# Enclosed two-arm pneumatic power clamp

**Who needs it and why**
- Builders of welding and assembly fixtures, who fit it into their stations to hold sheet-metal panels.
- Spatter and dust wear out open clamps, and one failed clamp stops a line.
- 1,000 a year. A premium product: reliability counts for more than purchase price.

**What it must do**
- Swing two cranked arms together through 45 degrees.
- Force class of a 63 mm bore; 5 bar normal supply, 8 bar maximum.
- Closed at 5 bar, press with at least 150 N m on both arms together.
- Hold 450 N m, shared equally by the arms.
- Stay clamped when the air fails, and then open with hand tools.
- Carry 1 kg of tooling on each arm.
- Signal "open" and "closed", and show both, and power, on the clamp.

**Size and mass**
- Body with cylinder at most 60 mm thick, with nothing proud of either mounting face behind the arms.
- Closed, within 410 x 290 x 125 mm, without cable and air fittings.
- At most 11 kg.

**What it must fit**
- Fixture, from either side: two M10 threads and two 10 H7 holes, on the two diagonals of a rectangle 46 mm along the body by 56 mm across. The nearer pair lies 56 mm from the pivot, along the body.
- Tooling: on each arm, a face 25 mm wide, 70 mm from the pivot. It has three 11 mm and two 8 H7 holes in turn, at 15 mm pitch, the middle one 100 mm out.
- Air: two G1/4 ports.
- Electrics: 24 V DC, four-pin A-coded M12 plug, IP65.

**Environment and service**
- Weld spatter and dust. The mechanism is closed in and needs no grease in service.
- Air seals can be changed without opening the mechanism.

# The design

## What the loads come to

A 63 mm bore has 3,117 mm² of area, so the piston gives about 1,550 N at 5 bar and 2,490 N at 8 bar. I allow 200 N for seal drag. The 450 N m is 4.5 kN at the middle tool hole, 100 mm out.

## Getting 150 N m out of 1,550 N

A cylinder on a plain 40 mm crank gives (1,550 - 200) x 0.04 = 54 N m. That is a third of the need, and the arms go slack when the air fails. A toggle solves both: the rod pushes a rod end, and two links of 34.1 mm turn a 40 mm lever on the arms' shaft. A stroke of 42.4 mm gives 45 degrees.

When the lever's lug meets its stop, the links stand 5 degrees short of square to the rod. With friction of 0.13 at the slide and at both 12 mm pins, they push with 1,350 / (tan 5° + 0.13 + 2 x 0.13 x 6 / 34.1) = 5,130 N, which is 205 N m. With friction of 0.17 it is still 170 N m.

A toggle that passes centre locks by shape, but has to be forced back. Mine stops short and locks by friction, which needs only tan 5° / (1 + 12 / 34.1) = 0.065. Play and spring let the rod run 2.4 mm further, to a nib 1 degree short of square. There the links carry 6,990 N, and freeing them takes 6,990 x (0.176 - 0.017) = 1,110 N. The return stroke has about 1,250 N. One degree past centre, the same link force would need 1,350 N, and the clamp would jam.

## Keeping the side load off the rod

At 5 bar the links push the rod end sideways with 5,130 N. If only the rod guided it, 170 mm ahead of the gland, a 16 mm rod would see 5,130 x 170 / 402 = 2,170 MPa. So the rod end slides in slots in two guide plates, with 0.06 mm of play, and each slot's loaded flank is induction-hardened.

The rod end has three prongs: the outer two run in the slots, and a link lies in each gap. At 450 N m the link pair carries 450 / 0.04 = 11.25 kN, so each eye bears 5,625 / (12 x 5.2) = 90 MPa. The links are 6 mm 42CrMo4, laser-cut, bored, hardened and ground. The rod end is milled from 16MnCr5 and case-hardened. The rod pin is a bought hardened dowel. The lever pin is turned, because it must end between the guide plates: 19.6 mm in a 20 mm gap.

## A 63 mm bore inside 60 mm

A round 63 mm bore with 4.5 mm walls is 72 mm thick. Two round 42 mm bores give only 2,770 mm² and need two rods. One round-ended bore of 83 x 42 mm gives 3,107 mm², and with 4.5 mm walls the barrel is 51 mm thick.

The section is constant, so the barrel is a sawn extrusion in 6063, hard-anodised. The caps and the piston are milled from 6061, which needs no tooling at 1,000 a year. Pressure acts on the 3,590 mm² inside each cap's seal, so at 8 bar four M5 tie screws take 0.8 x 3,590 / 4 = 720 N each. A rubber ring in the rear cap sets the open position and softens it; the toggle itself slows the closing arms.

## A body built from plates

A one-piece housing would hide the slots and bearing seats in a closed box, where they are hard to grind. Flat plates leave them open, and laser cutting needs no dies. Each half has an 8 mm outer plate, an 8 mm guide plate and a 10 mm core, 52 mm in all. Outer and guide plates are 42CrMo4; the cores are aluminium, since they take none of the toggle's load.

Seven 10 mm dowels, tapped at both ends, join the guides, and countersunk M6 screws pull the stack together. Two of the dowels hold the front cap's tongue. The bearing seats must line up, so each guide's seat and its five core dowel holes are jig-ground in one holding, to a 0.01 mm zone. The outer plates are relieved by 1 mm under the arms, and carry the M10 threads.

## Shaft, stop and arms

The shaft is forged in one with lever and lug, in 16MnCr5, then machined, case-hardened and ground. With 450 N m on the arms each bearing takes √(11.25² + 4.5²) / 2 = 6.1 kN. A 25 x 32 x 18 needle bearing has a static rating of 24 kN, four times that. A plain bush would carry it too, but costs about 4% of the torque and needs its own seal; this bearing has a lip. Thrust needles run on both faces of the lever. Turned and hardened cartridges hold the bearings and locate each outer plate on its guide, together with a 6 mm pin.

The lug meets the stop 30 mm from the axis, so 450 N m is 15 kN there. A tool-steel block of 14 x 10 mm spans both guide plates and bends with about 350 MPa.

A keyed arm would have backlash. Each shaft end is instead an octagon, 0.03 mm tight in the arm, slit and spread by a taper plug. The arms are 25 mm C45 plate, laser-cut, milled and broached.

## Signals and wiring

A steel flag on the rod end passes two inductive sensors. "Closed" comes 0.5 mm of stroke before the lug's stop. The sensors sit in a 3 mm plate on the body's far edge, between two soft gaskets, under a moulded PA6-GF30 cover. The cover also holds the M12 receptacle and a small board with three lamps: green for power, yellow for closed and red for open. A 4.7 kΩ resistor holds each lamp to about (24 - 3) / 4.7 = 4.5 mA, and a diode guards against reversed leads. The receptacle points along the body, toward the arms, because a cable that left toward a mounting face would stand proud of it. Its axis passes 15 mm to the side of the nearer cover screw, so that a key still reaches the screw. No wire crosses a moving joint, and the sensor leads are looped so that the cover can be lifted to unplug them.

## Assembly and service

1. Press cartridge, pin, outer plate and needle bearing onto each guide plate.
2. Join rod, rod end, links and shaft on the bench.
3. Press five dowels into the lower side; lay in core, stop block and linkage, and grease it.
4. Add the upper core, the front cap with its two dowels, and the upper side; drive the screws.
5. Fit gland, piston, barrel and rear cap, then the arms and the switch.

For new air seals, the rear cap, barrel and piston come off. The gland is a slip fit behind a circlip and draws off the same way, with the body shut.

An M5 screw closes a thread in the nose. Without air, a longer screw there pushes the toggle open.

## Check against the brief

- **45 degrees:** met; at 8 bar the bumper may give about 1.5 degrees more.
- **150 N m at 5 bar:** met by calculation; to be tested, because it hangs on friction. The tooling must be shimmed about 0.4 mm proud, or the lug takes the torque instead of the work. It then touches with the links 7.5 degrees short of square, at 1,350 / (0.131 + 0.176) x 0.04 = 176 N m; with friction of 0.17 that is 150, with nothing in hand.
- **450 N m:** met by calculation in links, bearings and stop only; pins, lug, shaft, arms and slit octagons are still to be worked out, and the octagons load-tested.
- **8 bar:** to be proof-tested. The barrel's flat walls are its weak place; their stress and bulge must be worked out first. At the nib the links reach (2,490 - 200) / 0.193 = 11.9 kN, 5% above the 450 N m case. With the lug on its stop, each bearing then takes √(11.9² + 15.8²) / 2 = 9.9 kN, against its rating of 24 kN. Friction of only 0.065 would allow 2,290 / 0.105 = 21.8 kN in the links and 18.2 kN on each bearing; lug and stop are still to be checked for that.
- **Clamped without air:** to be tested with the grease and under vibration, since only friction locks it. Where the shimmed tooling first touches, that takes 0.131 / 1.352 = 0.097. How far the arms' spring lets the rod run on, and so whether "closed" comes, is to be calculated.
- **Release by hand:** to be tested.
- **1 kg an arm:** met. Fully open, the piston still gives about 40 N m, against 2 x 9.81 x 0.122 = 2.4 N m for the tooling.
- **Body thickness:** met, 52 mm. "Nothing proud" is met with the cable plugged in, too: the receptacle's axis lies 10 mm off the middle plane, so a moulded plug 15 mm across reaches 10 + 7.5 = 17.5 mm, and the mounting faces stand at 26 mm. A plug 20 mm across would foul the cover, whose top lies 21.5 - 12 = 9.5 mm below the axis. The price is a cable that runs nearer to the spatter; it needs a guard, which isn't in the model yet.
- **Closed envelope:** met, 366 x 257 x 110 mm. Open, the length is 436 mm.
- **Mass:** 9 to 10 kg by estimate, against 11; not shown until the model's volumes are summed.
- **Fixture, tooling, air and plug interfaces:** met: 46 x 56 mm pattern, 56 mm from the pivot; 25 mm tool face at 70 mm, five holes at 15 mm pitch about 100 mm; two G1/4; four-pin M12.
- **Signals and lamps:** met in layout; the board's tracks, resistors and diode are still to be drawn.
- **IP65 of the switch:** to be tested.
- **No grease in service:** to be tested. The linkage's room breathes through a 0.1 mm gap at the front cap, which fine dust can enter; it needs a filtered vent instead, not yet drawn.
- **Seal change with the mechanism shut:** met.
- **Cost:** not costed. The 0.01 mm zones are the dear part.

Three weak points remain. The return stroke has little force in hand at the nib, so the clamp should open at the pressure that closed it. Even then, friction of 0.15 at rest would need 6,990 x (0.203 - 0.017) = 1,300 N and jam it: the nib must move further from centre, unless measured friction clears it. With the arms open, the lever pin stands over the slots, and only its press fit keeps it in; that grip must be proved by a sum, or a positive lock added. The core's wall is down to 3.3 mm between the stop's room and the nearest dowel.

design.py (build123d, millimetres) builds the pieces and their assembly, and ends with product, the parts list, where each made piece names the folder of its shop programs. Its other words: bodies: what moves as one, the first standing still; joins: how the copies of a body hold; joints: a tree, each at 0 in the pose drawn; flexible: thin and springy; stops: copies that meet at the end of a range; loops: pins that close a linkage; cables: drawn only; order: each copy with the way it comes from, and how far; show: about six seconds of the product at work; stands: false if it is held, hung or bolted down; mounted: what a wall, door or bench holds; in_place: wound, tied or threaded where it sits; yearly: how many are made in a year; spec: the ratings, loads, sizes and flows of such a product; drives: what moves each axis; tools: tool points with their payload; tolerances: datums, sizes and fits that matter, by piece. Part 1 of 2:

FILE: design.py
"""Enclosed pneumatic toggle clamp: 63 mm equivalent bore, two cranked arms, 45 degrees of opening.

The shaft stands on x = y = 0, the piston rod runs along x, and the clamp is drawn closed.
"""

import math

from build123d import *


EDGE = 0.4  # broken edges
LEAD = 0.5  # lead-in of bores, spigots and shaft ends
PRESS, SEAT_PRESS, PIN_PRESS = 0.03, 0.025, 0.02  # interference, on the diameter: dowels and octagons; cartridges; rod pin
RUN = 0.03  # running clearance
PITCH = {3: 0.5, 4: 0.7, 5: 0.8, 6: 1, 10: 1.5, 12: 1.75}
DRILL = {3: 2.5, 4: 3.3, 5: 4.2, 6: 5, 10: 8.5, 12: 10.2}
PIPE_D, PIPE_PITCH, PIPE_DRILL = 13.157, 1.337, 11.8  # G1/4 and R1/4, ISO 228 and ISO 7

# Plate stack, each plate within 0.03 of its thickness
OUTER_T, GUIDE_T, CORE_T = 8, 8, 10
INSIDE = CORE_T + GUIDE_T  # middle plane to the inner face of an outer plate
HALF = INSIDE + OUTER_T  # middle plane to a mounting pad
BODY_END, NECK_NEAR, NECK_FAR = 136, -6, 80
END_FIT = 0.1  # between the plates' milled ends and the front cap, which the dowels locate; the linkage's room breathes here as the rod moves
NOSE, HEAD_NEAR, HEAD_BACK = -60, -40, 29
PAD_X, RELIEF, RIM, RELIEF_R = 44, 1, 2.5, 6.5  # the head is relieved under the arm's swing
SCALLOP_Y, SCALLOP_END, SCALLOP_R = NECK_NEAR + 1.5, 55, 20  # the neck is hollowed where it leaves the head
HEAD = [(-25, NECK_FAR, 30), (NOSE, 58, 6), (NOSE, -14, 30), (-51, HEAD_NEAR, 11), (HEAD_BACK, HEAD_NEAR, 6), (HEAD_BACK, SCALLOP_Y, 6),
        (PAD_X, SCALLOP_Y, SCALLOP_R), (SCALLOP_END, NECK_NEAR, SCALLOP_R)]  # x, y, radius
LOCATOR, LOCATOR_D, LOCATOR_L, LOCATOR_DEEP = (113, 72), 6, 12, 4.2  # ISO 2338
LOCATOR_DRILL, LOCATOR_DRILLED = LOCATOR_D - 0.2, LOCATOR_DEEP + 0.7
LIGHTENING_AT, LIGHTENING, LIGHTENING_R = (31, 65), (28, 18), 6  # a window in each guide plate, where it carries little

# Side mount: two M10 and two 10 H7 on the diagonals, between the stack screws
MOUNT_X, MOUNT_PITCH, ROW_NEAR, ROW_FAR = 56, 23, 8, 64
COLUMNS = [MOUNT_X + k * MOUNT_PITCH for k in range(4)]
MOUNT_D, MOUNT_CLEAR = 10, 10.5  # only the toughened outer plate is tapped, which an 8.8 bolt cannot strip; the plates under it are clear
MOUNT_TAPPED = [(COLUMNS[0], ROW_FAR), (COLUMNS[2], ROW_NEAR)]
MOUNT_REAMED = [(COLUMNS[0], ROW_NEAR), (COLUMNS[2], ROW_FAR)]
MOUNTS = MOUNT_TAPPED + MOUNT_REAMED
SPARE, SPARE_D = (COLUMNS[1], ROW_FAR), 8.5  # ends on the guide plate: the switch opening lies where its dowel would stand
PAD_DOWELS = [(COLUMNS[1], ROW_NEAR), (COLUMNS[3], ROW_NEAR), (COLUMNS[3], ROW_FAR)]
HEAD_DOWELS = [(16, -27), (-39, -27), (-28, 66), (6, 66)]  # the second lies under the arm
DOWELS = PAD_DOWELS + HEAD_DOWELS
DOWEL_D, DOWEL_CLEAR, DOWEL_L, DOWEL_THREAD = 10, 10.2, 2 * INSIDE - 0.4, 12
STACK_M, STACK_L, STACK_CLEAR, STACK_HEAD, SINK_D = 6, 16, 6.6, 13.44, 15  # ISO 10642

# Toggle: hardened and ground, and packed for life with molybdenum disulphide grease
# The links stand TILT short of square when the lug meets its stop, and LAST_TILT when the rod end meets the nib of its slots
ROD_Y, LEVER, TILT, LAST_TILT, OPENING = 34, 40, 5, 1, 45
LINK = ROD_Y / math.cos(math.radians(TILT))
PIN_X = -LEVER + LINK * math.sin(math.radians(TILT))
LAST_PIN_X = -LEVER + LINK * math.sin(math.radians(LAST_TILT))
OPEN_PIN = (-LEVER * math.cos(math.radians(OPENING)), LEVER * math.sin(math.radians(OPENING)))
STROKE = OPEN_PIN[0] + math.sqrt(LINK**2 - (ROD_Y - OPEN_PIN[1]) ** 2) - PIN_X
PIN_D, END_PLAY = 12, 0.2
PIN_SIZE = PIN_D + 0.02  # each pin is fast in lever or rod end, and turns only in the links
LEVER_PRESS = 0.04  # an h6 pin in an H6 bore; with the arms open the lever pin stands over the slots, and this press alone keeps it in
LEVER_PIN_SEAT = PIN_SIZE - LEVER_PRESS  # as ground
ROD_PIN_SIZE, ROD_PIN_L, ROD_PIN_END, ROD_PIN_TAPER = PIN_D + 0.01, 35, 2.5, 15  # ISO 8734, m6
ROD_PIN_SEAT = ROD_PIN_SIZE - PIN_PRESS  # as ground
LINK_T, LINK_R, EYE_D = 6, 10.5, PIN_SIZE + RUN
SLOT_W, SLOT_BACK, SLOT_R, SLOT_PLAY = 24, 112, 6, 0.06
NIB_X, LOBE_R = LAST_PIN_X - LINK_R, 4.5
CHANNEL_W, NOTCH_L = 34, 10
STOP_AT, STOP_WINDOW, STOP_R, STOP_CORNER, STOP_PLAY = (0, -30), (14, 10), 2, 2.2, 0.02
STOP_SIZE = (STOP_WINDOW[0] - STOP_PLAY, STOP_WINDOW[1] - END_PLAY)
STOP_FACE = STOP_AT[0] - STOP_SIZE[0] / 2
ROOM_FRONT = -53
WALL_FROM, WALL_RAMP, WALL_Y = 60, 6, ROW_NEAR + 1.5 * DOWEL_D  # behind the rod end's travel, the core's near wall widens round the dowel and the mounting hole
ROOM = [(ROOM_FRONT, ROD_Y + CHANNEL_W / 2, 8), (ROOM_FRONT, -12, 10), (-34, -16, 6), (-26, -27, 15), (-13, -35.5, 15), (7.5, -35.5, 1.5), (7.5, -22.5, 2),
        (23, -12.5, 10), (23, 3, 10), (37, ROD_Y - CHANNEL_W / 2, 10), (WALL_FROM, ROD_Y - CHANNEL_W / 2, 6), (WALL_FROM + WALL_RAMP, WALL_Y, 6)]
RELEASE_M, RELEASE_L = 5, 8  # closes a thread in the nose; without air, a longer screw there pushes the toggle open

# Shaft and bearings
JOURNAL, JOURNAL_SIZE = 25, 24.99  # h6
CENTRE_T, HUB_R, BOSS_R, ROOT_R = 7, 21, 11, 0.5
LEVER_T = CENTRE_T - 0.1
LUG_TIP, LUG_BACK, LUG_SLANT, LUG_R = -33, -14, 30, 6.5
NEEDLE_D, NEEDLE_L, THRUST_T = 32, 18, 2  # HK2518-RS, static rating 24 kN, and AXK2542
NEEDLE_SEAT = NEEDLE_D - 0.015  # N6 as ground; the light press in the plates closes it by 0.02 at most
SEAT_D, LIP_D = 37, 26
RACE_Z = CENTRE_T / 2 + THRUST_T
FLANGE_T, CARTRIDGE_L = CORE_T - RACE_Z, HALF - RELIEF - RACE_Z
LIP_T = CARTRIDGE_L - NEEDLE_L
IN_LINE = 0.01  # zone of position of the ground bores that set the two bearings in line
UNDERCUT_W, UNDERCUT, UNDERCUT_R = 2.5, 0.3, 0.6  # DIN 509 E
OCTAGON, END_D, SLIT_W, SLIT_L = 23, 24.6, 1.5, 19
PLUG_L, PLUG_PROUD, PLUG_THREAD, PLUG_DRILLED, PLUG_MOUTH = 10, 4, 10, 20, 14  # DIN 906 R1/4

# Arms
ARM_T, ARM_R, ARM_BACK_SLANT, ARM_SLANT = 25, 23.5, 17, 15
ARM_OFFSET, ARM_BAR, ARM_REACH = 70, 30, 140
ARM_STEP, ARM_ROOT, ARM_ROOT_R, ARM_HEEL_R, ARM_THROAT_R = 5, 52, 2, 26, 10
TOOL_PITCH, TOOL_END, TOOL_BOLT, TOOL_DOWEL = 15, 10, 11, 8  # NAAMS: M10 clearance and 8 H7 in turn
TOOL_HOLES = [(-ARM_REACH + TOOL_END + k * TOOL_PITCH, TOOL_DOWEL if k % 2 else TOOL_BOLT) for k in range(5)]
PULLER_M, PULLER_THREAD, PULLER_HOLES = 4, 8, [(0, 16), (0, -16)]
SHAFT_END = HALF + ARM_T
MID = SHAFT_END + PLUG_PROUD  # height of the middle plane

# Cylinder
CAP_W, CAP_T, CAP_R, BARREL_L, BARREL_IN = 104, 22, 5, 80, 0.5
TONGUE_L = 23
TONGUE_SLOT_L = DOWEL_D + 1  # the near dowel locates the cap; the far one is tight between the flanks of a slot, which takes up their pitch
TIE_M, TIE_L, TIE_X, TIE_Y, TIE_CLEAR, TIE_ROOM, TIE_LIP, TIE_WASHER_T = 5, 120, 46, 19, 5.5, 3.5, 47, 1
TIES = [(i * TIE_X, j * TIE_Y) for i in (-1, 1) for j in (-1, 1)]
BARREL_X = BODY_END + CAP_T
REAR_X = BARREL_X + BARREL_L
BORE_L, BORE_W, BORE_LEAD = 83, 42, 0.8  # round-ended, drawn to H11, with the area of a 63 bore
SPIGOT_L, SPIGOT_PLAY = 4, 0.1
SPIGOT_FACE = CAP_T + SPIGOT_L
RING_OUT, RING_CORD, RING_W, RING_DEEP = 2.2, 1.5, 2, 1.15  # barrel and gland rings
PORT_THREAD, PORT_DRILLED, AIR_X, AIR_D = 12, 26, 29, 6  # G1/4 ports on the far edge
BUMPER_D, BUMPER_BORE, BUMPER_T, BUMPER_SEAT, DOVETAIL = 36, 22, 5, 3, 76  # in the rear cap; the toggle itself slows the closing arms
BUMPER_GRIP = (BUMPER_SEAT - EDGE) / math.tan(math.radians(DOVETAIL))
GLAND_D, GLAND_NOSE, GLAND_RING_Z = 28, 3, 11  # a slip fit: with its clip out, it is drawn off the rod from the barrel's side
COLLAR_ROOM, COLLAR_Z, COLLAR_T = 32, 19, 3
COLLAR_D, GLAND_TOP = COLLAR_ROOM - END_PLAY, COLLAR_Z + COLLAR_T
DRAW_M, DRAW_THREAD, DRAW_DRILLED, DRAW_HOLES = 3, 5, 6.5, [(-11, 0), (11, 0)]  # threads to draw the gland by
CLIP_GROOVE, CLIP_ROOM, CLIP_T = 33.7, 1.3, 1.2  # DIN 472, 32 x 1.2
SEAL_D, SEAL_L, SEAL_Z, SEAL_ROOM = 22, 5, 0, 5.5  # rod seal 16 x 22 x 5

# Piston, rod and rod end
PISTON_T, PISTON_PLAY, PISTON_WEB, NUT_ROOM = 24, 0.2, 11.5, 24
PISTON_CORD, GROOVE_W, GROOVE_DEEP, GROOVES = 3, 4, 2.6, (4.5, 19.5)
BAND_W, BAND_T, BAND_PLAY = 6, 1.5, 0.06
POCKETS, POCKET_D, POCKET_DEEP = [(-24, 0), (24, 0)], 18, 19
PISTON_X = REAR_X - SPIGOT_L - (BUMPER_T - BUMPER_SEAT) - PISTON_T - STROKE
ROD_D, ROD_PLAY, ROD_M, ROD_THREAD, ROD_NECK, ROD_NECK_L = 16, 0.1, 12, 18, 9.4, 3  # the chrome takes 0.03 of the play
STUD_M, STUD_L, STUD_RING_D, STUD_RING_L, WASHER_T = 10, 26, 12.4, 2, 2
FLATS, FLATS_L, FLATS_FROM = 13, 12, 9
FORK_SEAT, FORK_GAP, FORK_THREAD, FORK_DRILLED = 44, 11, 21, 25
PILOT_D, PILOT_L = ROD_D - ROD_PLAY / 2, 6  # this bore centres the rod, so that its thread only draws it home
FORK_DROP, FORK_RELIEF, FORK_CORNER = 6, 17, 1.5  # the nose tapers on the near side, where the lever passes; the loaded side is flat to its corner
FORK_TAIL, FORK_SIDE = FORK_SEAT + PILOT_L, (SLOT_W - SLOT_PLAY) / 2
FORK_HALF, GAP_W, GAP_Z = INSIDE - END_PLAY, CORE_T - CENTRE_T / 2, (CORE_T + CENTRE_T / 2) / 2
ROD_X = PIN_X + FORK_SEAT
ROD_L = PISTON_X - ROD_X

# Switch: the opening in the core, sensors and flag
WINDOW_X, WINDOW_W, WINDOW_H = COLUMNS[1], 28, 12
SENSOR_X = (WINDOW_X - 8, WINDOW_X + 3)  # open, closed
SENSOR_M, SENSOR_PITCH, SENSOR_L, SENSOR_GAP, SENSOR_NUT_T = 5, 0.5, 38, 0.8, 2.5
FLAG_T, FLAG_W, FLAG_SLOT, FLAG_BAR, FLAG_ROOT = 1.5, 18, 11, 7, 12
OPEN_LAP, CLOSED_LAP = 2.5, 0.5  # stroke that is left when the flag reaches a sensor's axis: "closed" comes 6 degrees short of square, where the toggle has locked
FLAG_M, FLAG_CLEAR, FLAG_SCREWS, FLAG_THREAD, FLAG_DRILLED = 3, 3.2, (-5.5, 5.5), 5.2, 6.1
FLAG_X, FLAG_Y = ROD_X - FLAG_ROOT / 2, ROD_Y + FORK_SIDE
SENSOR_Y = FLAG_Y + FLAG_T + SENSOR_GAP

# The sensor plate is the switch's floor; the cover's screws clamp it between two gaskets, on a milled stretch of the far edge
FLOOR_T = 3
GASKET_FROM, GASKET_T, GASKET_SQUEEZE, GASKET_BAND, GASKET_EAR, GASKET_HOLE = 52, 1.5, 0.3, 3, 6, 4.2
GASKET_ROOM = GASKET_T - GASKET_SQUEEZE
FLOOR_Y = NECK_FAR + GASKET_ROOM
COVER_Y = FLOOR_Y + FLOOR_T + GASKET_ROOM

# Switch cover, in its own frame: z away from the body, y downward
COVER_X, COVER_L, COVER_W, COVER_H, COVER_R = 95, 81, 48, 12, 4
WALL, COVER_FILLET, DRAFT = 2, 0.5, 1.5
TURRET_AT, TURRET_L, TURRET_W, TURRET_H, TURRET_CORNER = (-12.5, 10), 22, 20, 32, (5, 4)  # the receptacle points toward the arms, beside the cover screw
SOCKET_M, SOCKET_PITCH, SOCKET_Z, SOCKET_TAIL = 12, 1, 21.5, 6  # M12 x 1, IEC 61076-2-101
SOCKET_CLEAR, SOCKET_FLATS, SOCKET_NUT_T = 12.2, 14, 3  # the boss's walls keep the nut from turning
SOCKET_FLANGE, SOCKET_CORD, SOCKET_GROOVE = 16, 1, 0.78  # an O-ring lies under its flange
COVER_M, COVER_SCREW_L, COVER_CLEAR, COVER_THREAD, COVER_DRILLED = 4, 14, 4.5, 7.2, 8.5
CORE_SCREW_X, TONGUE_SCREW_X = 61, 129.5
WELLS = [(CORE_SCREW_X - COVER_X, -CORE_T / 2), (TONGUE_SCREW_X - COVER_X, 0)]
WELL_D, WELL_FLOOR = 7.8, 2.4
BOARD_X, BOARD_L, BOARD_W, BOARD_T, BOARD_Z, BOARD_R = 15, 24, 38, 1.6, 3, 2
BOARD_HOLES, BOARD_HOLE_D, POST_D, POST_HOLE, POST_DEEP = [(7, -14), (7, 14)], 2.5, 4.6, 1.8, 5.7
LAMPS, PIPE_LIGHT_D, PIPE_LIGHT_L, PIPE_LIGHT_GRIP = [(7, -6), (7, 0), (7, 6)], 3, 6, 0.08  # power, closed, open
LAMP_SEATS = [(BOARD_X + x, y, COVER_H) for x, y in LAMPS]
HEADER_X, SUPPLY_HEADER_Y, SENSOR_HEADER_Y = -8, 10, (-10.5, 0)  # JST GH sockets
HEADER_H, HEADER_MOUTH = 4.25, 4.5


# Shapes that several pieces share


def outline(corners):
    """A polygon through (x, y, radius) corners."""
    with BuildSketch() as sketch:
        Polygon(*[corner[:2] for corner in corners], align=None)
        for x, y, radius in corners:
            if radius:
                fillet(sketch.vertices().sort_by_distance((x, y, 0))[0], radius)
    return sketch.sketch


def turned(profile):
    """A solid of revolution about z through (radius, z) points; a third number rounds that corner."""
    section = outline([(*corner, 0)[:3] for corner in profile])
    with BuildPart() as part:
        with BuildSketch(Plane.XZ):
            add(section)
        revolve(axis=Axis.Z)
    return part.part


def pin(d, half):
    """A pin about z = 0, with a lead-in at each end."""
    r = d / 2
    return turned([(0, -half), (r - LEAD, -half), (r, 2 * LEAD - half), (r, half - 2 * LEAD), (r - LEAD, half), (0, half)])


def through(d, depth, lead=LEAD, lead_out=LEAD):
    """A through hole from z = 0 downward, with chamfered mouths."""
    r = d / 2
    top = [(r + lead, 0), (r, -lead)] if lead else [(r, 0)]
    bottom = [(r, lead_out - depth), (r + lead_out, -depth)] if lead_out else [(r, -depth)]
    return turned([(0, 0), *top, *bottom, (0, -depth)])


def blind(d, drill, deep, drilled, lead=EDGE):
    """A tapped or reamed hole from z = 0 downward, which ends in the drill's point."""
    point = drill / 2 / math.tan(math.radians(70))
    top = [(d / 2 + lead, 0), (d / 2, -lead)] if lead else [(d / 2, 0)]
    return turned([(0, 0), *top, (d / 2, -deep), (drill / 2, -deep), (drill / 2, -drilled), (0, -drilled - point)])


def tapped_both_ends(d, thread, length):
    """A hole from z = 0 upward, drilled through and tapped from each end."""
    half = [(DRILL[d] / 2, thread), (d / 2, thread), (d / 2, EDGE), (d / 2 + EDGE, 0), (0, 0)]
    return turned(half + [(radius, length - z) for radius, z in half[::-1]])


def cover_screw_hole():
    return blind(COVER_M, DRILL[COVER_M], COVER_THREAD, COVER_DRILLED, 0.2)


def oval(grow=0.0):
    """The cylinder's bore, larger by grow a side."""
    with BuildSketch() as sketch:
        SlotOverall(BORE_L + 2 * grow, BORE_W + 2 * grow)
    return sketch.sketch


def oval_band(inner, outer):
    with BuildSketch() as sketch:
        add(oval(outer))
        add(oval(inner), mode=Mode.SUBTRACT)
    return sketch.sketch


def octagon(across):
    with BuildSketch() as sketch:
        RegularPolygon(across / 2, 8, major_radius=False, rotation=22.5)
    return sketch.sketch


def rim_edges(part, end):
    """The outer edges of a part's lowest (0) or highest (-1) face."""
    return part.faces().sort_by(Axis.Z)[end].outer_wire().edges()


# Body


PLATE_END, CORE_END = BODY_END - END_FIT, BODY_END - TONGUE_L - END_FIT


def stack_plate(shape, thick, *seams):
    """A plate whose lower (0) or upper (-1) rim is chamfered, but for the stretch that the switch's gasket crosses."""
    with BuildPart() as plate:
        extrude(shape, thick)
        chamfer([edge for end in seams for edge in rim_edges(plate, end)], EDGE)
        with BuildSketch():
            with Locations((GASKET_FROM, NECK_FAR)):
                Rectangle(BODY_END, 2 * EDGE, align=(Align.MIN, Align.MAX))
            add(shape, mode=Mode.INTERSECT)
        extrude(amount=thick)
    return plate.part


def outer_outline(stock=0.0):
    return outline([(PLATE_END + stock, NECK_NEAR, 0), (PLATE_END + stock, NECK_FAR, 0), *HEAD])


def relief_outline():
    past = 200
    return outline([(PAD_X, HEAD_NEAR - past, 0), (PAD_X, NECK_FAR - RIM, RELIEF_R), (NOSE - past, NECK_FAR - RIM, 0), (NOSE - past, HEAD_NEAR - past, 0)])


def make_upper_outer_plate():
    with BuildPart() as plate:
        add(stack_plate(outer_outline(), OUTER_T, 0))
        with BuildSketch(Plane.XY.offset(OUTER_T)):
            add(relief_outline())
        extrude(amount=-RELIEF, mode=Mode.SUBTRACT)
        sink = (SINK_D - STACK_CLEAR) / 2
        with Locations((0, 0, OUTER_T - RELIEF)):
            add(through(SEAT_D, OUTER_T - RELIEF, EDGE), mode=Mode.SUBTRACT)
            with Locations(*HEAD_DOWELS):
                add(through(STACK_CLEAR, OUTER_T - RELIEF, sink, 0), mode=Mode.SUBTRACT)
        with Locations((0, 0, OUTER_T)):
            with Locations(*PAD_DOWELS):
                add(through(STACK_CLEAR, OUTER_T, sink, 0), mode=Mode.SUBTRACT)
            with Locations(*MOUNTS):
                add(through(MOUNT_D, OUTER_T, LEAD, 0), mode=Mode.SUBTRACT)
            with Locations(SPARE):
                add(through(SPARE_D, OUTER_T, 0, 0), mode=Mode.SUBTRACT)
        with Locations(Location((*LOCATOR, 0), (180, 0, 0))):
            add(blind(LOCATOR_D, LOCATOR_DRILL, LOCATOR_DEEP, LOCATOR_DRILLED), mode=Mode.SUBTRACT)
    return plate.part


def make_lower_outer_plate():
    with BuildPart() as plate:
        add(mirror(make_upper_outer_plate(), Plane.XY, mode=Mode.PRIVATE))
    return plate.part


def guide_outline(stock=0.0):
    near, far, notch, end = ROD_Y - CHANNEL_W / 2, ROD_Y + CHANNEL_W / 2, BODY_END - NOTCH_L, PLATE_END + stock
    return outline([(end, NECK_NEAR, 0), (end, near, 0), (notch, near, 6), (notch, far, 6), (end, far, 0), (end, NECK_FAR, 0), *HEAD])


LOBE_X = NIB_X + FORK_CORNER


def slot_outline():
    """The rod end's track; between two lobes at the nose, a flat nib is its hard stop."""
    near, far = ROD_Y - SLOT_W / 2, ROD_Y + SLOT_W / 2
    with BuildSketch() as sketch:
        add(outline([(SLOT_BACK, near, SLOT_R), (SLOT_BACK, far, SLOT_R), (LOBE_X, far, 0), (LOBE_X, near, 0)]))
        with Locations((LOBE_X, near + LOBE_R), (LOBE_X, far - LOBE_R)):
            Circle(LOBE_R)
        with Locations((LOBE_X, ROD_Y)):
            Rectangle(2 * FORK_CORNER, SLOT_W - 2 * LOBE_R)
    return sketch.sketch


def stop_window():
    with BuildSketch() as sketch:
        with Locations(STOP_AT):
            RectangleRounded(*STOP_WINDOW, STOP_R)
    return sketch.sketch


def lightening_window():
    with BuildSketch() as sketch:
        with Locations(LIGHTENING_AT):
            RectangleRounded(*LIGHTENING, LIGHTENING_R)
    return sketch.sketch


def make_guide_plate():
    with BuildPart() as plate:
        add(stack_plate(guide_outline(), GUIDE_T, 0, -1))
        extrude(slot_outline(), GUIDE_T, mode=Mode.SUBTRACT)
        extrude(stop_window(), GUIDE_T, mode=Mode.SUBTRACT)
        chamfer([edge for face in plate.faces().filter_by(Plane.XY) for wire in face.inner_wires() for edge in wire.edges()], EDGE)
        extrude(lightening_window(), GUIDE_T, mode=Mode.SUBTRACT)
        with Locations((0, 0, GUIDE_T)):
            add(through(SEAT_D, GUIDE_T), mode=Mode.SUBTRACT)
            with Locations(*DOWELS):
                add(through(DOWEL_D, GUIDE_T), mode=Mode.SUBTRACT)
            with Locations(LOCATOR):
                add(through(LOCATOR_D, GUIDE_T), mode=Mode.SUBTRACT)
            with Locations(*MOUNTS):
                add(through(MOUNT_CLEAR, GUIDE_T, 0, 0), mode=Mode.SUBTRACT)
    return plate.part


CORE_DOWELS = [(x, y) for x, y in DOWELS if x < CORE_END]


def core_outline(stock=0.0):
    """The wall round the linkage; the front cap's tongue closes its open end."""
    far, end = ROD_Y + CHANNEL_W / 2, CORE_END + stock
    return outline([(end, NECK_FAR, 0), *HEAD, (end, NECK_NEAR, 0), (end, WALL_Y, 0), *ROOM[::-1], (end, far, 0)])


def make_lower_core_plate():
    with BuildPart() as plate:
        add(stack_plate(core_outline(), CORE_T, 0, -1))
        with Locations((0, 0, CORE_T)):
            with Locations(*CORE_DOWELS):
                add(through(DOWEL_CLEAR, CORE_T), mode=Mode.SUBTRACT)
            with Locations(*MOUNTS):
                add(through(MOUNT_CLEAR, CORE_T, 0, 0), mode=Mode.SUBTRACT)
        with BuildSketch(Plane.XY.offset(CORE_T)):
            with Locations((WINDOW_X, ROD_Y)):
                Rectangle(WINDOW_W, NECK_FAR, align=(Align.CENTER, Align.MIN))
        extrude(amount=-WINDOW_H / 2, mode=Mode.SUBTRACT)
    return plate.part


def make_upper_core_plate():
    with BuildPart() as plate:
        add(mirror(make_lower_core_plate(), Plane.XY, mode=Mode.PRIVATE))
        with Locations(Location((CORE_SCREW_X, NECK_FAR, -CORE_T / 2), (-90, 0, 0))):
            add(cover_screw_hole(), mode=Mode.SUBTRACT)
        with Locations(Location((NOSE, ROD_Y, -CORE_T / 2), (0, -90, 0))):
            add(through(RELEASE_M, ROOM_FRONT - NOSE, EDGE, 0), mode=Mode.SUBTRACT)
    return plate.part


def make_dowel():
    with BuildPart() as dowel:
        with Locations((0, 0, DOWEL_L / 2)):
            add(pin(DOWEL_D + PRESS, DOWEL_L / 2))
        add(tapped_both_ends(STACK_M, DOWEL_THREAD, DOWEL_L), mode=Mode.SUBTRACT)
    return dowel.part


def make_cartridge():
    """Flanged bush for the needle bearing; its flange is the thrust bearing's race."""
    r, bore = (SEAT_D + SEAT_PRESS) / 2, NEEDLE_SEAT / 2
    neck = SEAT_D / 2 - UNDERCUT
    return turned([(LIP_D / 2, 0), (HUB_R - EDGE, 0), (HUB_R, EDGE), (HUB_R, FLANGE_T), (neck, FLANGE_T, UNDERCUT_R), (neck, FLANGE_T + UNDERCUT_W / 2), (r, FLANGE_T + UNDERCUT_W),
                   (r, CARTRIDGE_L - 2 * LEAD), (r - LEAD, CARTRIDGE_L), (bore + EDGE, CARTRIDGE_L), (bore, CARTRIDGE_L - 2 * EDGE), (bore, LIP_T, UNDERCUT_R), (LIP_D / 2, LIP_T)])


def chamfered(width, height, corner):
    with BuildSketch() as sketch:
        Rectangle(width, height)
        chamfer(sketch.vertices(), corner)
    return sketch.sketch


def make_stop_block():
    with BuildPart() as block:
        extrude(chamfered(*STOP_SIZE, STOP_CORNER), FORK_HALF, both=True)
        for plane, width in zip((Plane.XZ, Plane.YZ), STOP_SIZE):
            with BuildSketch(plane):
                add(chamfered(width, 2 * FORK_HALF, LEAD))
            extrude(amount=FORK_HALF, both=True, mode=Mode.INTERSECT)
    return block.part


# Toggle


def lever_outline():
    lean = math.asin((HUB_R - BOSS_R) / LEVER)
    s, c = math.sin(lean), math.cos(lean)
    root_x = STOP_FACE + LUG_R
    root_y = -math.sqrt((HUB_R + LUG_R) ** 2 - root_x**2)
    back = LUG_BACK + LUG_TIP * math.tan(math.radians(LUG_SLANT))
    with BuildSketch() as sketch:
        Circle(HUB_R)
        with Locations((-LEVER, 0)):
            Circle(BOSS_R)
        Polygon((-HUB_R * s, HUB_R * c), (-LEVER - BOSS_R * s, BOSS_R * c), (-LEVER - BOSS_R * s, -BOSS_R * c), (-HUB_R * s, -HUB_R * c), align=None)
        add(outline([(0, 0, 0), (back, 0, 0), (LUG_BACK, LUG_TIP, 4), (STOP_FACE, LUG_TIP, 0.6), (STOP_FACE, root_y, 0), (root_x, root_y, 0)]))
        with Locations((root_x, root_y)):
            Circle(LUG_R, mode=Mode.SUBTRACT)
        fillet(sketch.vertices().sort_by_distance(((back + LUG_BACK) / 2, LUG_TIP / 2, 0))[0], LUG_R)
    return sketch.sketch


def make_shaft():
    """Shaft, lever and stop lug in one; each slit octagon is tight in its arm, and a taper plug spreads it further."""
    r, face = JOURNAL_SIZE / 2, LEVER_T / 2
    with BuildPart() as shaft:
        add(turned([(0, 0), (r + ROOT_R, 0), (r + ROOT_R, face), (r, face + ROOT_R), (r, HALF - LEAD), (END_D / 2, HALF), (END_D / 2, SHAFT_END - 1.3), (OCTAGON / 2 - LEAD, SHAFT_END), (0, SHAFT_END)]))
        with BuildSketch(Plane.XY.offset(HALF)):
            Circle(JOURNAL)
            add(octagon(OCTAGON + PRESS), mode=Mode.SUBTRACT)
        extrude(amount=ARM_T, mode=Mode.SUBTRACT)
        with Locations((0, 0, SHAFT_END)):
            add(blind(PIPE_D, PIPE_DRILL, PLUG_THREAD, PLUG_DRILLED, (PLUG_MOUTH - PIPE_D) / 2), mode=Mode.SUBTRACT)
            Box(SLIT_W, 2 * JOURNAL, 2 * SLIT_L, mode=Mode.SUBTRACT)
        mirror(about=Plane.XY)
        extrude(lever_outline(), face, both=True)
        with Locations((-LEVER, 0, face)):
            add(through(LEVER_PIN_SEAT, LEVER_T, EDGE, EDGE), mode=Mode.SUBTRACT)
    return shaft.part


def link_outline():
    with BuildSketch() as sketch:
        with Locations((LINK / 2, 0)):
            SlotCenterToCenter(LINK, 2 * LINK_R)
    return sketch.sketch


def make_link():
    with BuildPart() as link:
        extrude(link_outline(), LINK_T)
        with Locations((0, 0, LINK_T), (LINK, 0, LINK_T)):
            add(through(EYE_D, LINK_T, EDGE, EDGE), mode=Mode.SUBTRACT)
    return link.part


def make_lever_pin():
    return pin(PIN_SIZE, CORE_T - END_PLAY)


def fork_outline(grow=0.0):
    """Its nose is flush with the links' heads."""
    side = FORK_SIDE + grow
    return outline([(-LINK_R, FORK_DROP - side, 3), (FORK_RELIEF - LINK_R, -side, 6), (FORK_TAIL, -side, 1), (FORK_TAIL, side, 1), (-LINK_R, side, FORK_CORNER)])


def fork_gaps():
    length = FORK_GAP + LINK_R + GAP_W
    with BuildSketch() as sketch:
        with Locations(*[(FORK_GAP - length / 2, side * GAP_Z) for side in (-1, 1)]):
            SlotCenterToCenter(length, GAP_W)
    return sketch.sketch


def make_rod_end():
    """Three prongs: the outer two run in the guide plates, and a link lies in each gap."""
    pilot = PILOT_D / 2
    with BuildPart() as fork:
        extrude(fork_outline(), FORK_HALF, both=True)
        chamfer(rim_edges(fork, 0) + rim_edges(fork, -1), LEAD)
        with BuildSketch(Plane.XZ):
            add(fork_gaps())
        extrude(amount=SLOT_W, both=True, mode=Mode.SUBTRACT)
        with Locations((0, 0, FORK_HALF)):
            add(through(ROD_PIN_SEAT, 2 * FORK_HALF), mode=Mode.SUBTRACT)
        with Locations(Location((FORK_TAIL, 0, 0), (0, 90, 0))):
            add(turned([(0, 0), (pilot + EDGE, 0), (pilot, -EDGE), (pilot, -PILOT_L, ROOT_R), (0, -PILOT_L)]), mode=Mode.SUBTRACT)
        with Locations(Location((FORK_SEAT, 0, 0), (0, 90, 0))):
            add(blind(ROD_M, DRILL[ROD_M], FORK_THREAD, FORK_DRILLED, 0.2), mode=Mode.SUBTRACT)
        with Locations(*[Location((FLAG_X - PIN_X, FORK_SIDE, z), (-90, 0, 0)) for z in FLAG_SCREWS]):
            add(blind(FLAG_M, DRILL[FLAG_M], FLAG_THREAD, FLAG_DRILLED, 0), mode=Mode.SUBTRACT)
    return fork.part


# Arms


def arm_outline(stock=0.0):
    """The cranked arm, with stock on its tool face and step."""
    outer, inner = math.radians(ARM_BACK_SLANT), math.radians(ARM_SLANT)
    back, face, throat = -ARM_OFFSET - ARM_BAR, stock - ARM_OFFSET, ARM_STEP - ARM_OFFSET
    heel_y, throat_y = back * math.tan(outer) + ARM_R / math.cos(outer), throat * math.tan(inner) - ARM_R / math.cos(inner)
    with BuildSketch() as sketch:
        add(outline([(-ARM_R * math.sin(outer), ARM_R * math.cos(outer), 0), (back, heel_y, ARM_HEEL_R), (back, -ARM_REACH, 0), (face, -ARM_REACH, 0),
                     (face, -ARM_ROOT - stock, ARM_ROOT_R), (throat, -ARM_ROOT - stock, 0), (throat, throat_y, ARM_THROAT_R), (ARM_R * math.sin(inner), -ARM_R * math.cos(inner), 0)]))
        Circle(ARM_R)
    return sketch.sketch


def make_arm():
    with BuildPart() as arm:
        extrude(arm_outline(), ARM_T)
        chamfer(rim_edges(arm, 0) + rim_edges(arm, -1), EDGE)
        extrude(octagon(OCTAGON), ARM_T, mode=Mode.SUBTRACT)
        with Locations((0, 0, ARM_T)):
            add(through(OCTAGON - END_PLAY, ARM_T, EDGE, EDGE), mode=Mode.SUBTRACT)
        with Locations(*PULLER_HOLES):
            add(tapped_both_ends(PULLER_M, PULLER_THREAD, ARM_T), mode=Mode.SUBTRACT)
        for y, d in TOOL_HOLES:
            with Locations(Location((-ARM_OFFSET, y, ARM_T / 2), (0, 90, 0))):
                add(through(d, ARM_BAR, EDGE, 0), mode=Mode.SUBTRACT)
    return arm.part


# Cylinder: its pieces have z along the rod and x toward the ports


def cap_outline():
    with BuildSketch() as sketch:
        RectangleRounded(CAP_W, 2 * HALF, CAP_R)
    return sketch.sketch


def cap():
    """What both caps share: spigot, ring groove, port and air way."""
    with BuildPart() as block:
        extrude(cap_outline(), CAP_T)
        chamfer(rim_edges(block, 0) + rim_edges(block, -1), EDGE)
        extrude(oval(-SPIGOT_PLAY), SPIGOT_FACE)
        chamfer(rim_edges(block, -1), LEAD)
        with BuildSketch(Plane.XY.offset(CAP_T)):
            add(oval_band(RING_OUT - RING_W / 2, RING_OUT + RING_W / 2))
        extrude(amount=-RING_DEEP, mode=Mode.SUBTRACT)
        with Locations((AIR_X, 0, SPIGOT_FACE)):
            add(through(AIR_D, SPIGOT_FACE - CAP_T / 2, 0, 0), mode=Mode.SUBTRACT)
        with Locations(Location((CAP_W / 2, 0, CAP_T / 2), (0, 90, 0))):
            add(blind(PIPE_D, PIPE_DRILL, PORT_THREAD, PORT_DRILLED), mode=Mode.SUBTRACT)
    return block.part


TONGUE_SIDES = [(NECK_NEAR - ROD_Y, -CHANNEL_W / 2), (CHANNEL_W / 2, NECK_FAR - ROD_Y)]
TONGUE_HOLE, TONGUE_SLOT = [(y - ROD_Y, x - BODY_END) for x, y in DOWELS if x > CORE_END]


def tongue_outline():
    with BuildSketch() as sketch:
        for start, end in TONGUE_SIDES:
            with Locations(((start + end) / 2, 0)):
                Rectangle(end - start, 2 * CORE_T)
    return sketch.sketch


def tongue_slot():
    with BuildSketch() as sketch:
        with Locations(TONGUE_SLOT):
            SlotOverall(TONGUE_SLOT_L, DOWEL_D)
    return sketch.sketch


def make_front_cap():
    with BuildPart() as part:
        add(cap())
        extrude(tongue_outline(), -TONGUE_L)
        with Locations((0, 0, SPIGOT_FACE)):
            add(through(COLLAR_ROOM, SPIGOT_FACE - COLLAR_Z, LEAD, 0), mode=Mode.SUBTRACT)
        with Locations((0, 0, GLAND_TOP + CLIP_ROOM)):
            add(through(CLIP_GROOVE, CLIP_ROOM, 0, 0), mode=Mode.SUBTRACT)
        with Locations((0, 0, COLLAR_Z)):
            add(through(GLAND_D, COLLAR_Z, LEAD, 0), mode=Mode.SUBTRACT)
        with Locations(*[(x, y, CAP_T) for x, y in TIES]):
            add(through(TIE_M, CAP_T, EDGE, LEAD), mode=Mode.SUBTRACT)
        with BuildSketch(Plane.XZ):
            add(tongue_slot())
        extrude(amount=CORE_T, both=True, mode=Mode.SUBTRACT)
        chamfer(part.edges(Select.LAST).group_by(Axis.Y)[-1], LEAD)
        with Locations(Location((TONGUE_HOLE[0], CORE_T, TONGUE_HOLE[1]), (-90, 0, 0))):
            add(through(DOWEL_D, 2 * CORE_T, LEAD, 0), mode=Mode.SUBTRACT)
        with Locations(*[Location((y - ROD_Y, 0, TONGUE_SCREW_X - BODY_END), (0, turn, 0)) for y, turn in ((NECK_NEAR, -90), (NECK_FAR, 90))]):
            add(cover_screw_hole(), mode=Mode.SUBTRACT)
    return part.part


def make_rear_cap():
    seat = BUMPER_D / 2
    with BuildPart() as part:
        add(cap())
        with Locations((0, 0, SPIGOT_FACE)):
            add(turned([(0, 0), (seat + EDGE, 0), (seat, -EDGE), (seat + BUMPER_GRIP, -BUMPER_SEAT), (0, -BUMPER_SEAT)]), mode=Mode.SUBTRACT)
        with Locations(*[(x, y, CAP_T) for x, y in TIES]):
            add(through(TIE_CLEAR, CAP_T, 0, 0.2), mode=Mode.SUBTRACT)
    return part.part


def barrel_corners():
    """The extruded section: along each corner a tie screw lies in a channel, under a lip of the broad face."""
    x, y, floor, low, high = CAP_W / 2 - BARREL_IN, HALF - BARREL_IN, TIE_X - TIE_ROOM, TIE_Y - TIE_ROOM, TIE_Y + TIE_ROOM
    quarter = [(x, low, 0.8), (floor, low, TIE_M / 2), (floor, high, TIE_M / 2), (TIE_LIP, high, 0.8), (TIE_LIP, y, 0.8)]
    half = quarter + [(-u, v, r) for u, v, r in quarter[::-1]]
    return half + [(-u, -v, r) for u, v, r in half]


def make_barrel():
    with BuildPart() as barrel:
        extrude(outline(barrel_corners()), BARREL_L)
        extrude(oval(), BARREL_L, mode=Mode.SUBTRACT)
        ends = barrel.faces().filter_by(Plane.XY)
        chamfer([edge for face in ends for edge in face.inner_wires()[0].edges()], BORE_LEAD)
    return barrel.part


def make_piston():
    """The stud's O-ring lies under the washer, which leaves the rod's shoulder a full seat."""
    with BuildPart() as piston:
        extrude(oval(-PISTON_PLAY), PISTON_T)
        chamfer(rim_edges(piston, 0) + rim_edges(piston, -1), LEAD)
        for z, width, depth in [(z, GROOVE_W, GROOVE_DEEP) for z in GROOVES] + [(PISTON_T / 2, BAND_W, BAND_T)]:
            with BuildSketch(Plane.XY.offset(z)):
                add(oval_band(-depth, 1))
            extrude(amount=width / 2, both=True, mode=Mode.SUBTRACT)
        with Locations((0, 0, PISTON_T)):
            add(through(NUT_ROOM, PISTON_T - PISTON_WEB, LEAD, 0), mode=Mode.SUBTRACT)
            add(through(STUD_M, PISTON_T, 0, EDGE), mode=Mode.SUBTRACT)
            with Locations(*POCKETS):
                add(through(POCKET_D, POCKET_DEEP, 0, 0), mode=Mode.SUBTRACT)
        with Locations((0, 0, PISTON_WEB)):
            add(through(STUD_RING_D, STUD_RING_L, EDGE, 0), mode=Mode.SUBTRACT)
    return piston.part


def make_piston_rod():
    r, front, neck, stud = (ROD_D - ROD_PLAY) / 2, ROD_M / 2, ROD_NECK / 2, STUD_M / 2
    end, plain = ROD_L + STUD_L, ROD_L + PISTON_WEB
    with BuildPart() as rod:
        add(turned([(0, -ROD_THREAD), (front - 1.2, -ROD_THREAD), (front, 1.2 - ROD_THREAD), (front, -ROD_NECK_L), (neck, -ROD_NECK_L), (neck, 0), (r - LEAD, 0), (r, 3 * LEAD),
                    (r, ROD_L - 0.2), (r - 0.2, ROD_L), (stud - RUN / 2, ROD_L), (stud - RUN / 2, plain), (stud, plain), (stud, end - 1), (stud - 1, end), (0, end)]))
        with Locations(*[(0, side * (FLATS + ROD_D) / 2, FLATS_FROM + FLATS_L / 2) for side in (-1, 1)]):
            Box(ROD_D, ROD_D, FLATS_L, mode=Mode.SUBTRACT)
    return rod.part


def make_gland():
    r, bore = (GLAND_D - RUN) / 2, ROD_D / 2
    floor, front, back = GLAND_D / 2 - RING_DEEP, GLAND_RING_Z - RING_W / 2, GLAND_RING_Z + RING_W / 2
    with BuildPart() as gland:
        add(turned([(bore + LEAD, -GLAND_NOSE), (r - LEAD, -GLAND_NOSE), (r, 2 * LEAD - GLAND_NOSE), (r, front), (floor, front), (floor, back), (r, back),
                    (r, COLLAR_Z), (COLLAR_D / 2, COLLAR_Z), (COLLAR_D / 2, GLAND_TOP), (bore + LEAD, GLAND_TOP), (bore, GLAND_TOP - LEAD),
                    (bore, SEAL_Z + SEAL_ROOM), (SEAL_D / 2, SEAL_Z + SEAL_ROOM), (SEAL_D / 2, SEAL_Z), (bore, SEAL_Z), (bore, LEAD - GLAND_NOSE)]))
        with Locations(*[(x, y, GLAND_TOP) for x, y in DRAW_HOLES]):
            add(blind(DRAW_M, DRILL[DRAW_M], DRAW_THREAD, DRAW_DRILLED, 0), mode=Mode.SUBTRACT)
    return gland.part


def make_bumper():
    with BuildPart() as ring:
        with BuildSketch():
            Circle(BUMPER_D / 2 + BUMPER_GRIP)
            Circle(BUMPER_BORE / 2, mode=Mode.SUBTRACT)
        extrude(amount=BUMPER_T)
    return ring.part


# Switch


def flag_outline():
    """The slot's front edge trips the open sensor, the end bar the closed one, which it covers right up to the nib."""
    front = SENSOR_X[0] - STROKE + OPEN_LAP - FLAG_X
    back = SENSOR_X[1] - CLOSED_LAP - FLAG_X
    with BuildSketch() as sketch:
        with Locations((-FLAG_ROOT / 2, 0)):
            RectangleRounded(FLAG_ROOT / 2 + back + FLAG_BAR, FLAG_W, 2, align=(Align.MIN, Align.CENTER))
        with Locations(((front + back) / 2, 0)):
            RectangleRounded(back - front, FLAG_SLOT, 1.5, mode=Mode.SUBTRACT)
        with Locations(*[(0, y) for y in FLAG_SCREWS]):
            Circle(FLAG_CLEAR / 2, mode=Mode.SUBTRACT)
    return sketch.sketch


def make_flag():
    with BuildPart() as flag:
        extrude(flag_outline(), FLAG_T)
    return flag.part


def cover_outline():
    with BuildSketch() as sketch:
        RectangleRounded(COVER_L, COVER_W, COVER_R)
    return sketch.sketch


def make_sensor_plate():
    with BuildPart() as plate:
        extrude(cover_outline(), FLOOR_T)
        with Locations(*[(x - COVER_X, 0) for x in SENSOR_X]):
            Hole(SENSOR_M / 2)
        with Locations(*WELLS):
            Hole(COVER_CLEAR / 2)
    return plate.part


def gasket_opening():
    """It leaves a band under the cover's rim and an ear round each screw."""
    with BuildSketch() as sketch:
        Rectangle(COVER_L - 2 * GASKET_BAND, COVER_W - 2 * GASKET_BAND)
        with Locations(*WELLS):
            Circle(GASKET_EAR, mode=Mode.SUBTRACT)
        fillet(sketch.vertices(), GASKET_T)
    return sketch.sketch


def make_switch_gasket():
    with BuildPart() as gasket:
        extrude(cover_outline(), GASKET_T)
        extrude(gasket_opening(), GASKET_T, mode=Mode.SUBTRACT)
        with Locations(*WELLS):
            Hole(GASKET_HOLE / 2)
    return gasket.part


def drafted_block(length, width, height, radius, at=(0, 0)):
    with BuildPart() as block:
        with BuildSketch():
            with Locations(at):
                RectangleRounded(length, width, radius)
        extrude(amount=height, taper=DRAFT)
    return block.part


def turret(wall=0.0):
    """The boss for the receptacle, or with a wall the room in it."""
    (run, drop), top = TURRET_CORNER, TURRET_H - wall
    side = TURRET_AT[0] + TURRET_L / 2 - wall - top * math.tan(math.radians(DRAFT))
    shrink = 1 - 0.15 * wall
    with BuildPart() as boss:
        add(drafted_block(TURRET_L - 2 * wall, TURRET_W - 2 * wall, top, 2.5 - 0.75 * wall, TURRET_AT))
        with BuildSketch(Plane.XZ):
            Polygon((side - 2 * run * shrink, top + drop * shrink), (side + run * shrink, top - 2 * drop * shrink), (side + run, top + drop), align=None)
        extrude(amount=COVER_W, both=True, mode=Mode.SUBTRACT)
    return boss.part


def cover_skin():
    with BuildPart() as skin:
        add(drafted_block(COVER_L, COVER_W, COVER_H, COVER_R))
        fillet(rim_edges(skin, -1), WALL + COVER_FILLET)
        add(turret())
    return skin.part


def cone(d, height):
    """A drafted peg that is d across at z = 0 and grows upward."""
    return turned([(0, 0), (d / 2, 0), (d / 2 + height * math.tan(math.radians(1)), height), (0, height)])


def cover_room():
    """The hollow under the cover, round its screw wells and board posts."""
    seat = BOARD_Z + BOARD_T
    with BuildPart() as room:
        add(drafted_block(COVER_L - 2 * WALL, COVER_W - 2 * WALL, COVER_H - WALL, COVER_R - WALL))
        fillet(rim_edges(room, -1), COVER_FILLET)
        add(turret(WALL))
        with Locations(*WELLS):
            add(cone(WELL_D + 2 * WALL, COVER_H), mode=Mode.SUBTRACT)
        with Locations(*[(BOARD_X + x, y, seat) for x, y in BOARD_HOLES]):
            add(cone(POST_D, COVER_H), mode=Mode.SUBTRACT)
            Cylinder(POST_HOLE / 2, POST_DEEP, align=(Align.CENTER, Align.CENTER, Align.MIN))
    return room.part


def cover_moulding():
    with BuildPart() as cover:
        add(cover_skin())
        add(cover_room(), mode=Mode.SUBTRACT)
        with Locations(*[(x, y, WELL_FLOOR) for x, y in WELLS]):
            add(cone(WELL_D, COVER_H), mode=Mode.SUBTRACT)
            Hole(COVER_CLEAR / 2)
    return cover.part


SOCKET_SEAT = Location((TURRET_AT[0] - TURRET_L / 2 + SOCKET_Z * math.tan(math.radians(DRAFT)), TURRET_AT[1], SOCKET_Z), (0, 0, 90)) * Location((0, 0, 0), (DRAFT - 90, 0, 0))


def make_switch_cover():
    with BuildPart() as cover:
        add(cover_moulding())
        with Locations(SOCKET_SEAT):
            Hole(SOCKET_CLEAR / 2, 2 * WALL)
        with Locations(*LAMP_SEATS):
            Hole(PIPE_LIGHT_D / 2, 2 * WALL)
    return cover.part


def board_outline():
    with BuildSketch() as sketch:
        RectangleRounded(BOARD_L, BOARD_W, BOARD_R)
    return sketch.sketch


def make_board():
    with BuildPart() as board:
        extrude(board_outline(), BOARD_T)
        with Locations(*BOARD_HOLES):
            Hole(BOARD_HOLE_D / 2)
    return board.part

# Bought parts


def with_socket(profile, top, key, depth):
    """A screw of that profile with a hexagon socket in its top."""
    with BuildPart() as screw:
        add(turned(profile))
        with BuildSketch(Plane.XY.offset(top)):
            RegularPolygon(key / 2, 6, major_radius=False)
        extrude(amount=-depth, mode=Mode.SUBTRACT)
    return screw.part


def shank(d, length):
    return [(0, -length), (0.4 * d, -length), (d / 2, 0.1 * d - length)]


def cap_screw(d, length, head, key):
    return with_socket([*shank(d, length), (d / 2, 0), (head / 2, 0), (head / 2, 0.9 * d), (0.45 * head, d), (0, d)], d, key, 0.55 * d)


def make_tie_screw():
    return cap_screw(TIE_M, TIE_L, 8.5, 4)


def make_cover_screw():
    return cap_screw(COVER_M, COVER_SCREW_L, 7, 3)


def make_stack_screw():
    return with_socket([*shank(STACK_M, STACK_L), (STACK_M / 2, (STACK_M - STACK_HEAD) / 2), (STACK_HEAD / 2, 0), (0, 0)], 0, 4, 2.6)


def button_screw(d, length, key):
    r, height = 0.95 * d, 0.55 * d
    return with_socket([*shank(d, length), (d / 2, 0), (r, 0), (r, 0.15 * height), (0.9 * r, 0.4 * height), (0.45 * r, height), (0, height)], height, key, d / 3)


def make_flag_screw():
    return button_screw(FLAG_M, 6, 2)


def make_release_screw():
    return button_screw(RELEASE_M, RELEASE_L, 3)


def make_locating_pin():
    r, end = LOCATOR_D / 2, LOCATOR_D / 10
    return turned([(0, 0), (r - end, 0), (r, end), (r, LOCATOR_L - end), (r - end, LOCATOR_L), (0, LOCATOR_L)])


def make_rod_pin():
    r, half = ROD_PIN_SIZE / 2, ROD_PIN_L / 2
    tip = r - ROD_PIN_END * math.tan(math.radians(ROD_PIN_TAPER))
    return turned([(0, -half), (tip, -half), (r, ROD_PIN_END - half), (r, half - ROD_PIN_END), (tip, half), (0, half)])


def make_board_screw():
    with BuildPart() as screw:
        add(turned([(0, -6.5), (0.2, -6.5), (1.1, -4.7), (1.1, 0), (2.1, 0), (2.1, 1.1), (1.4, 1.8), (0, 1.8)]))
        with Locations((0, 0, 1.8)):
            Box(2.2, 0.5, 1.8, mode=Mode.SUBTRACT)
            Box(0.5, 2.2, 1.8, mode=Mode.SUBTRACT)
    return screw.part


def make_taper_plug():
    r = PIPE_D / 2  # the thread's 1:16 taper, which spreads the shaft's end, is drawn parallel
    return with_socket([(0, -PLUG_L), (r - 0.5, -PLUG_L), (r, 0.5 - PLUG_L), (r, -0.9), (r - 0.9, 0), (0, 0)], 0, 7, 5)


def nut(d, across, height, collar=0.0):
    flat, corner = across / 2, across / math.sqrt(3)
    bevel = (corner - flat) * 0.8
    with BuildPart() as part:
        with BuildSketch():
            RegularPolygon(flat, 6, major_radius=False)
        extrude(amount=height)
        add(turned([(0, 0), (flat, 0), (corner + 0.1, bevel), (corner + 0.1, height - bevel), (flat, height), (0, height)]), mode=Mode.INTERSECT)
        if collar:
            add(turned([(0, height), (7.5, height), (6.4, height + collar), (0, height + collar)]))
        Hole(d / 2)
    return part.part


def make_piston_nut():
    return nut(STUD_M, 16, 8.4, 3)


def make_sensor_nut():
    return nut(SENSOR_M, 8, SENSOR_NUT_T)


def make_receptacle_nut():
    return nut(SOCKET_M, SOCKET_FLATS, SOCKET_NUT_T)


def washer(d, bore, thick):
    return turned([(bore / 2, 0), (d, 0), (d, thick), (bore / 2, thick)])


def make_piston_washer():
    return washer(STUD_M, 10.5, WASHER_T)


def make_tie_washer():
    return washer(TIE_M, 5.3, TIE_WASHER_T)


def make_gland_clip():
    r, band, lug = CLIP_GROOVE / 2, 3.2, 2.4
    with BuildPart() as clip:
        with BuildSketch():
            Circle(r)
            Circle(r - band, mode=Mode.SUBTRACT)
            Polygon((0, 0), (r / 2, r), (-r / 2, r), align=None, mode=Mode.SUBTRACT)
            with PolarLocations(COLLAR_ROOM / 2 - lug, 2, 60, 120):
                Circle(lug)
                Circle(lug / 2, mode=Mode.SUBTRACT)
        extrude(amount=CLIP_T)
    return clip.part


def make_needle_bearing():
    r, bore = NEEDLE_D / 2, (JOURNAL_SIZE + RUN) / 2  # the lip seal in its outer end is not drawn
    return turned([(bore, 0), (r - 0.8, 0), (r, 0.8), (r, NEEDLE_L - 0.8), (r - 0.8, NEEDLE_L), (bore, NEEDLE_L)])


def make_thrust_bearing():
    bore = JOURNAL / 2 + RUN
    return turned([(bore + LEAD, 0), (HUB_R, 0), (HUB_R, THRUST_T), (bore + LEAD, THRUST_T), (bore, THRUST_T - LEAD), (bore, LEAD)])


def o_ring(bore, cord):
    with BuildPart() as ring:
        Torus((bore + cord) / 2, cord / 2)
    return ring.part


def oval_ring(grow, cord):
    """An O-ring as it lies in an oval groove."""
    with BuildPart() as ring:
        with BuildSketch(Plane.YZ):
            with Locations((BORE_W / 2 + grow, 0)):
                Circle(cord / 2)
        sweep(path=oval(grow).wire())
    return ring.part


def make_receptacle_ring():
    return o_ring(SOCKET_M, SOCKET_CORD)


def make_piston_ring():
    return o_ring(STUD_M, RING_CORD)


def make_gland_ring():
    return o_ring(GLAND_D - 2 * RING_CORD, RING_CORD)


def make_barrel_ring():
    return oval_ring(RING_OUT, RING_CORD)


def make_piston_seal():
    return oval_ring(-GROOVE_DEEP / 2, PISTON_CORD)


def make_guide_band():
    with BuildPart() as band:
        extrude(oval_band(-BAND_T, -BAND_PLAY), BAND_W / 2 - 0.1, both=True)
        with Locations(Location((0, BORE_W / 2, 0), (0, 45, 0))):
            Box(1, 4 * BAND_T, 2 * BAND_W, mode=Mode.SUBTRACT)  # the scarf joint
    return band.part


def make_rod_seal():
    inner, outer, lip = ROD_D / 2, SEAL_D / 2, 0.25
    return turned([(inner + 0.1, 0), (outer - 0.1, 0), (outer + lip, SEAL_L - 1), (outer - 0.6, SEAL_L), (outer - 1.2, 2.5), (inner + 1.2, 2.5), (inner + 0.6, SEAL_L), (inner - lip, SEAL_L - 1)])


def make_sensor():
    r = SENSOR_M / 2
    return turned([(0, 0), (r - 0.3, 0), (r, 0.3), (r, SENSOR_L - 0.3), (r - 0.3, SENSOR_L), (0, SENSOR_L)])


def make_receptacle():
    r = SOCKET_M / 2
    with BuildPart() as part:
        add(turned([(0, -SOCKET_TAIL), (r - 0.5, -SOCKET_TAIL), (r, 0.5 - SOCKET_TAIL), (r, 13.5), (r - 0.5, 14), (4.2, 14), (4.2, 5), (0, 5)]))
        with BuildSketch():
            RegularPolygon(SOCKET_FLANGE / 2, 6, major_radius=False, rotation=30)
        extrude(amount=3.5)
        with BuildSketch():
            Circle(r + 1.35 * SOCKET_CORD)
            Circle(r, mode=Mode.SUBTRACT)
        extrude(amount=SOCKET_GROOVE, mode=Mode.SUBTRACT)
        with BuildSketch(Plane.XY.offset(5)):
            with PolarLocations(2.5, 4, 45):
                Circle(0.5)
            with Locations((0, 4.2)):
                Circle(0.8)
        extrude(amount=7)
    return part.part


def make_light_pipe():
    r = (PIPE_LIGHT_D + PIPE_LIGHT_GRIP) / 2
    return turned([(0, -PIPE_LIGHT_L), (r - 0.3, -PIPE_LIGHT_L), (r, 0.5 - PIPE_LIGHT_L), (r, 0), (1.9, 0), (1.5, 0.6), (0, 0.8)])


def header(pins):
    """A side-entry socket with its latched plug, whose wires leave toward -x."""
    width = 1.25 * pins + 3.25  # socket and plug are drawn as one
    with BuildPart() as part:
        Box(4, width, HEADER_H, align=(Align.CENTER, Align.CENTER, Align.MIN))
        with Locations((0, 0, HEADER_H / 2)):
            Box(HEADER_MOUTH, width - 2, 3, align=(Align.MAX, Align.CENTER, Align.CENTER))
    return part.part


def make_supply_header():
    return header(4)


def make_sensor_header():
    return header(3)


def lamp():
    """A surface-mounted LED, which shines into its light pipe."""
    with BuildPart() as part:
        Box(1.25, 2, 0.8, align=(Align.CENTER, Align.CENTER, Align.MIN))
    return part.part


def make_power_lamp():
    return lamp()


def make_closed_lamp():
    return lamp()


def make_open_lamp():
    return lamp()


# Places


def on_rod(x, back=False):
    """A cylinder piece at x on the rod's axis, facing the rear cap, or with back the head."""
    return Location(Plane((x, ROD_Y, MID), (0, 1, 0), (-1 if back else 1, 0, 0)))


def on_far_side(x, y, z=0.0):
    """z points away from the body's far edge."""
    return Location((x, y, MID + z), (-90, 0, 0))


def both_sides(z, x=0.0, y=0.0):
    """Below and above the middle plane, z pointing outward."""
    return [Location((x, y, MID - z), (180, 0, 0)), Location((x, y, MID + z))]


COVER = on_far_side(COVER_X, COVER_Y)
BOARD = COVER * Location((BOARD_X, 0, BOARD_Z))
SUNK = (SINK_D - STACK_HEAD) / 2
SCREW_SEATS = [(x, y, HALF - SUNK - RELIEF * (x < PAD_X)) for x, y in DOWELS]

if __name__ == "__main__":
    guide_plate, dowel, stack_screw, cartridge = make_guide_plate(), make_dowel(), make_stack_screw(), make_cartridge()
    needle_bearing, thrust_bearing, locating_pin = make_needle_bearing(), make_thrust_bearing(), make_locating_pin()
    arm, taper_plug, link, tie_screw, tie_washer = make_arm(), make_taper_plug(), make_link(), make_tie_screw(), make_tie_washer()
    barrel_ring, piston_seal, flag_screw = make_barrel_ring(), make_piston_seal(), make_flag_screw()
    sensor, sensor_nut, sensor_header, light_pipe = make_sensor(), make_sensor_nut(), make_sensor_header(), make_light_pipe()
    cover_screw, board_screw, switch_gasket = make_cover_screw(), make_board_screw(), make_switch_gasket()
    caps = [on_rod(BODY_END), on_rod(REAR_X + CAP_T, back=True)]
    assembly = Compound(children=[
        Location((0, 0, MID - INSIDE)) * make_lower_outer_plate(),  # Lower outer plate-1
        Location((0, 0, MID + INSIDE)) * make_upper_outer_plate(),  # Upper outer plate-1
        *[Location((0, 0, MID + z)) * guide_plate for z in (-INSIDE, CORE_T)],  # Guide plate
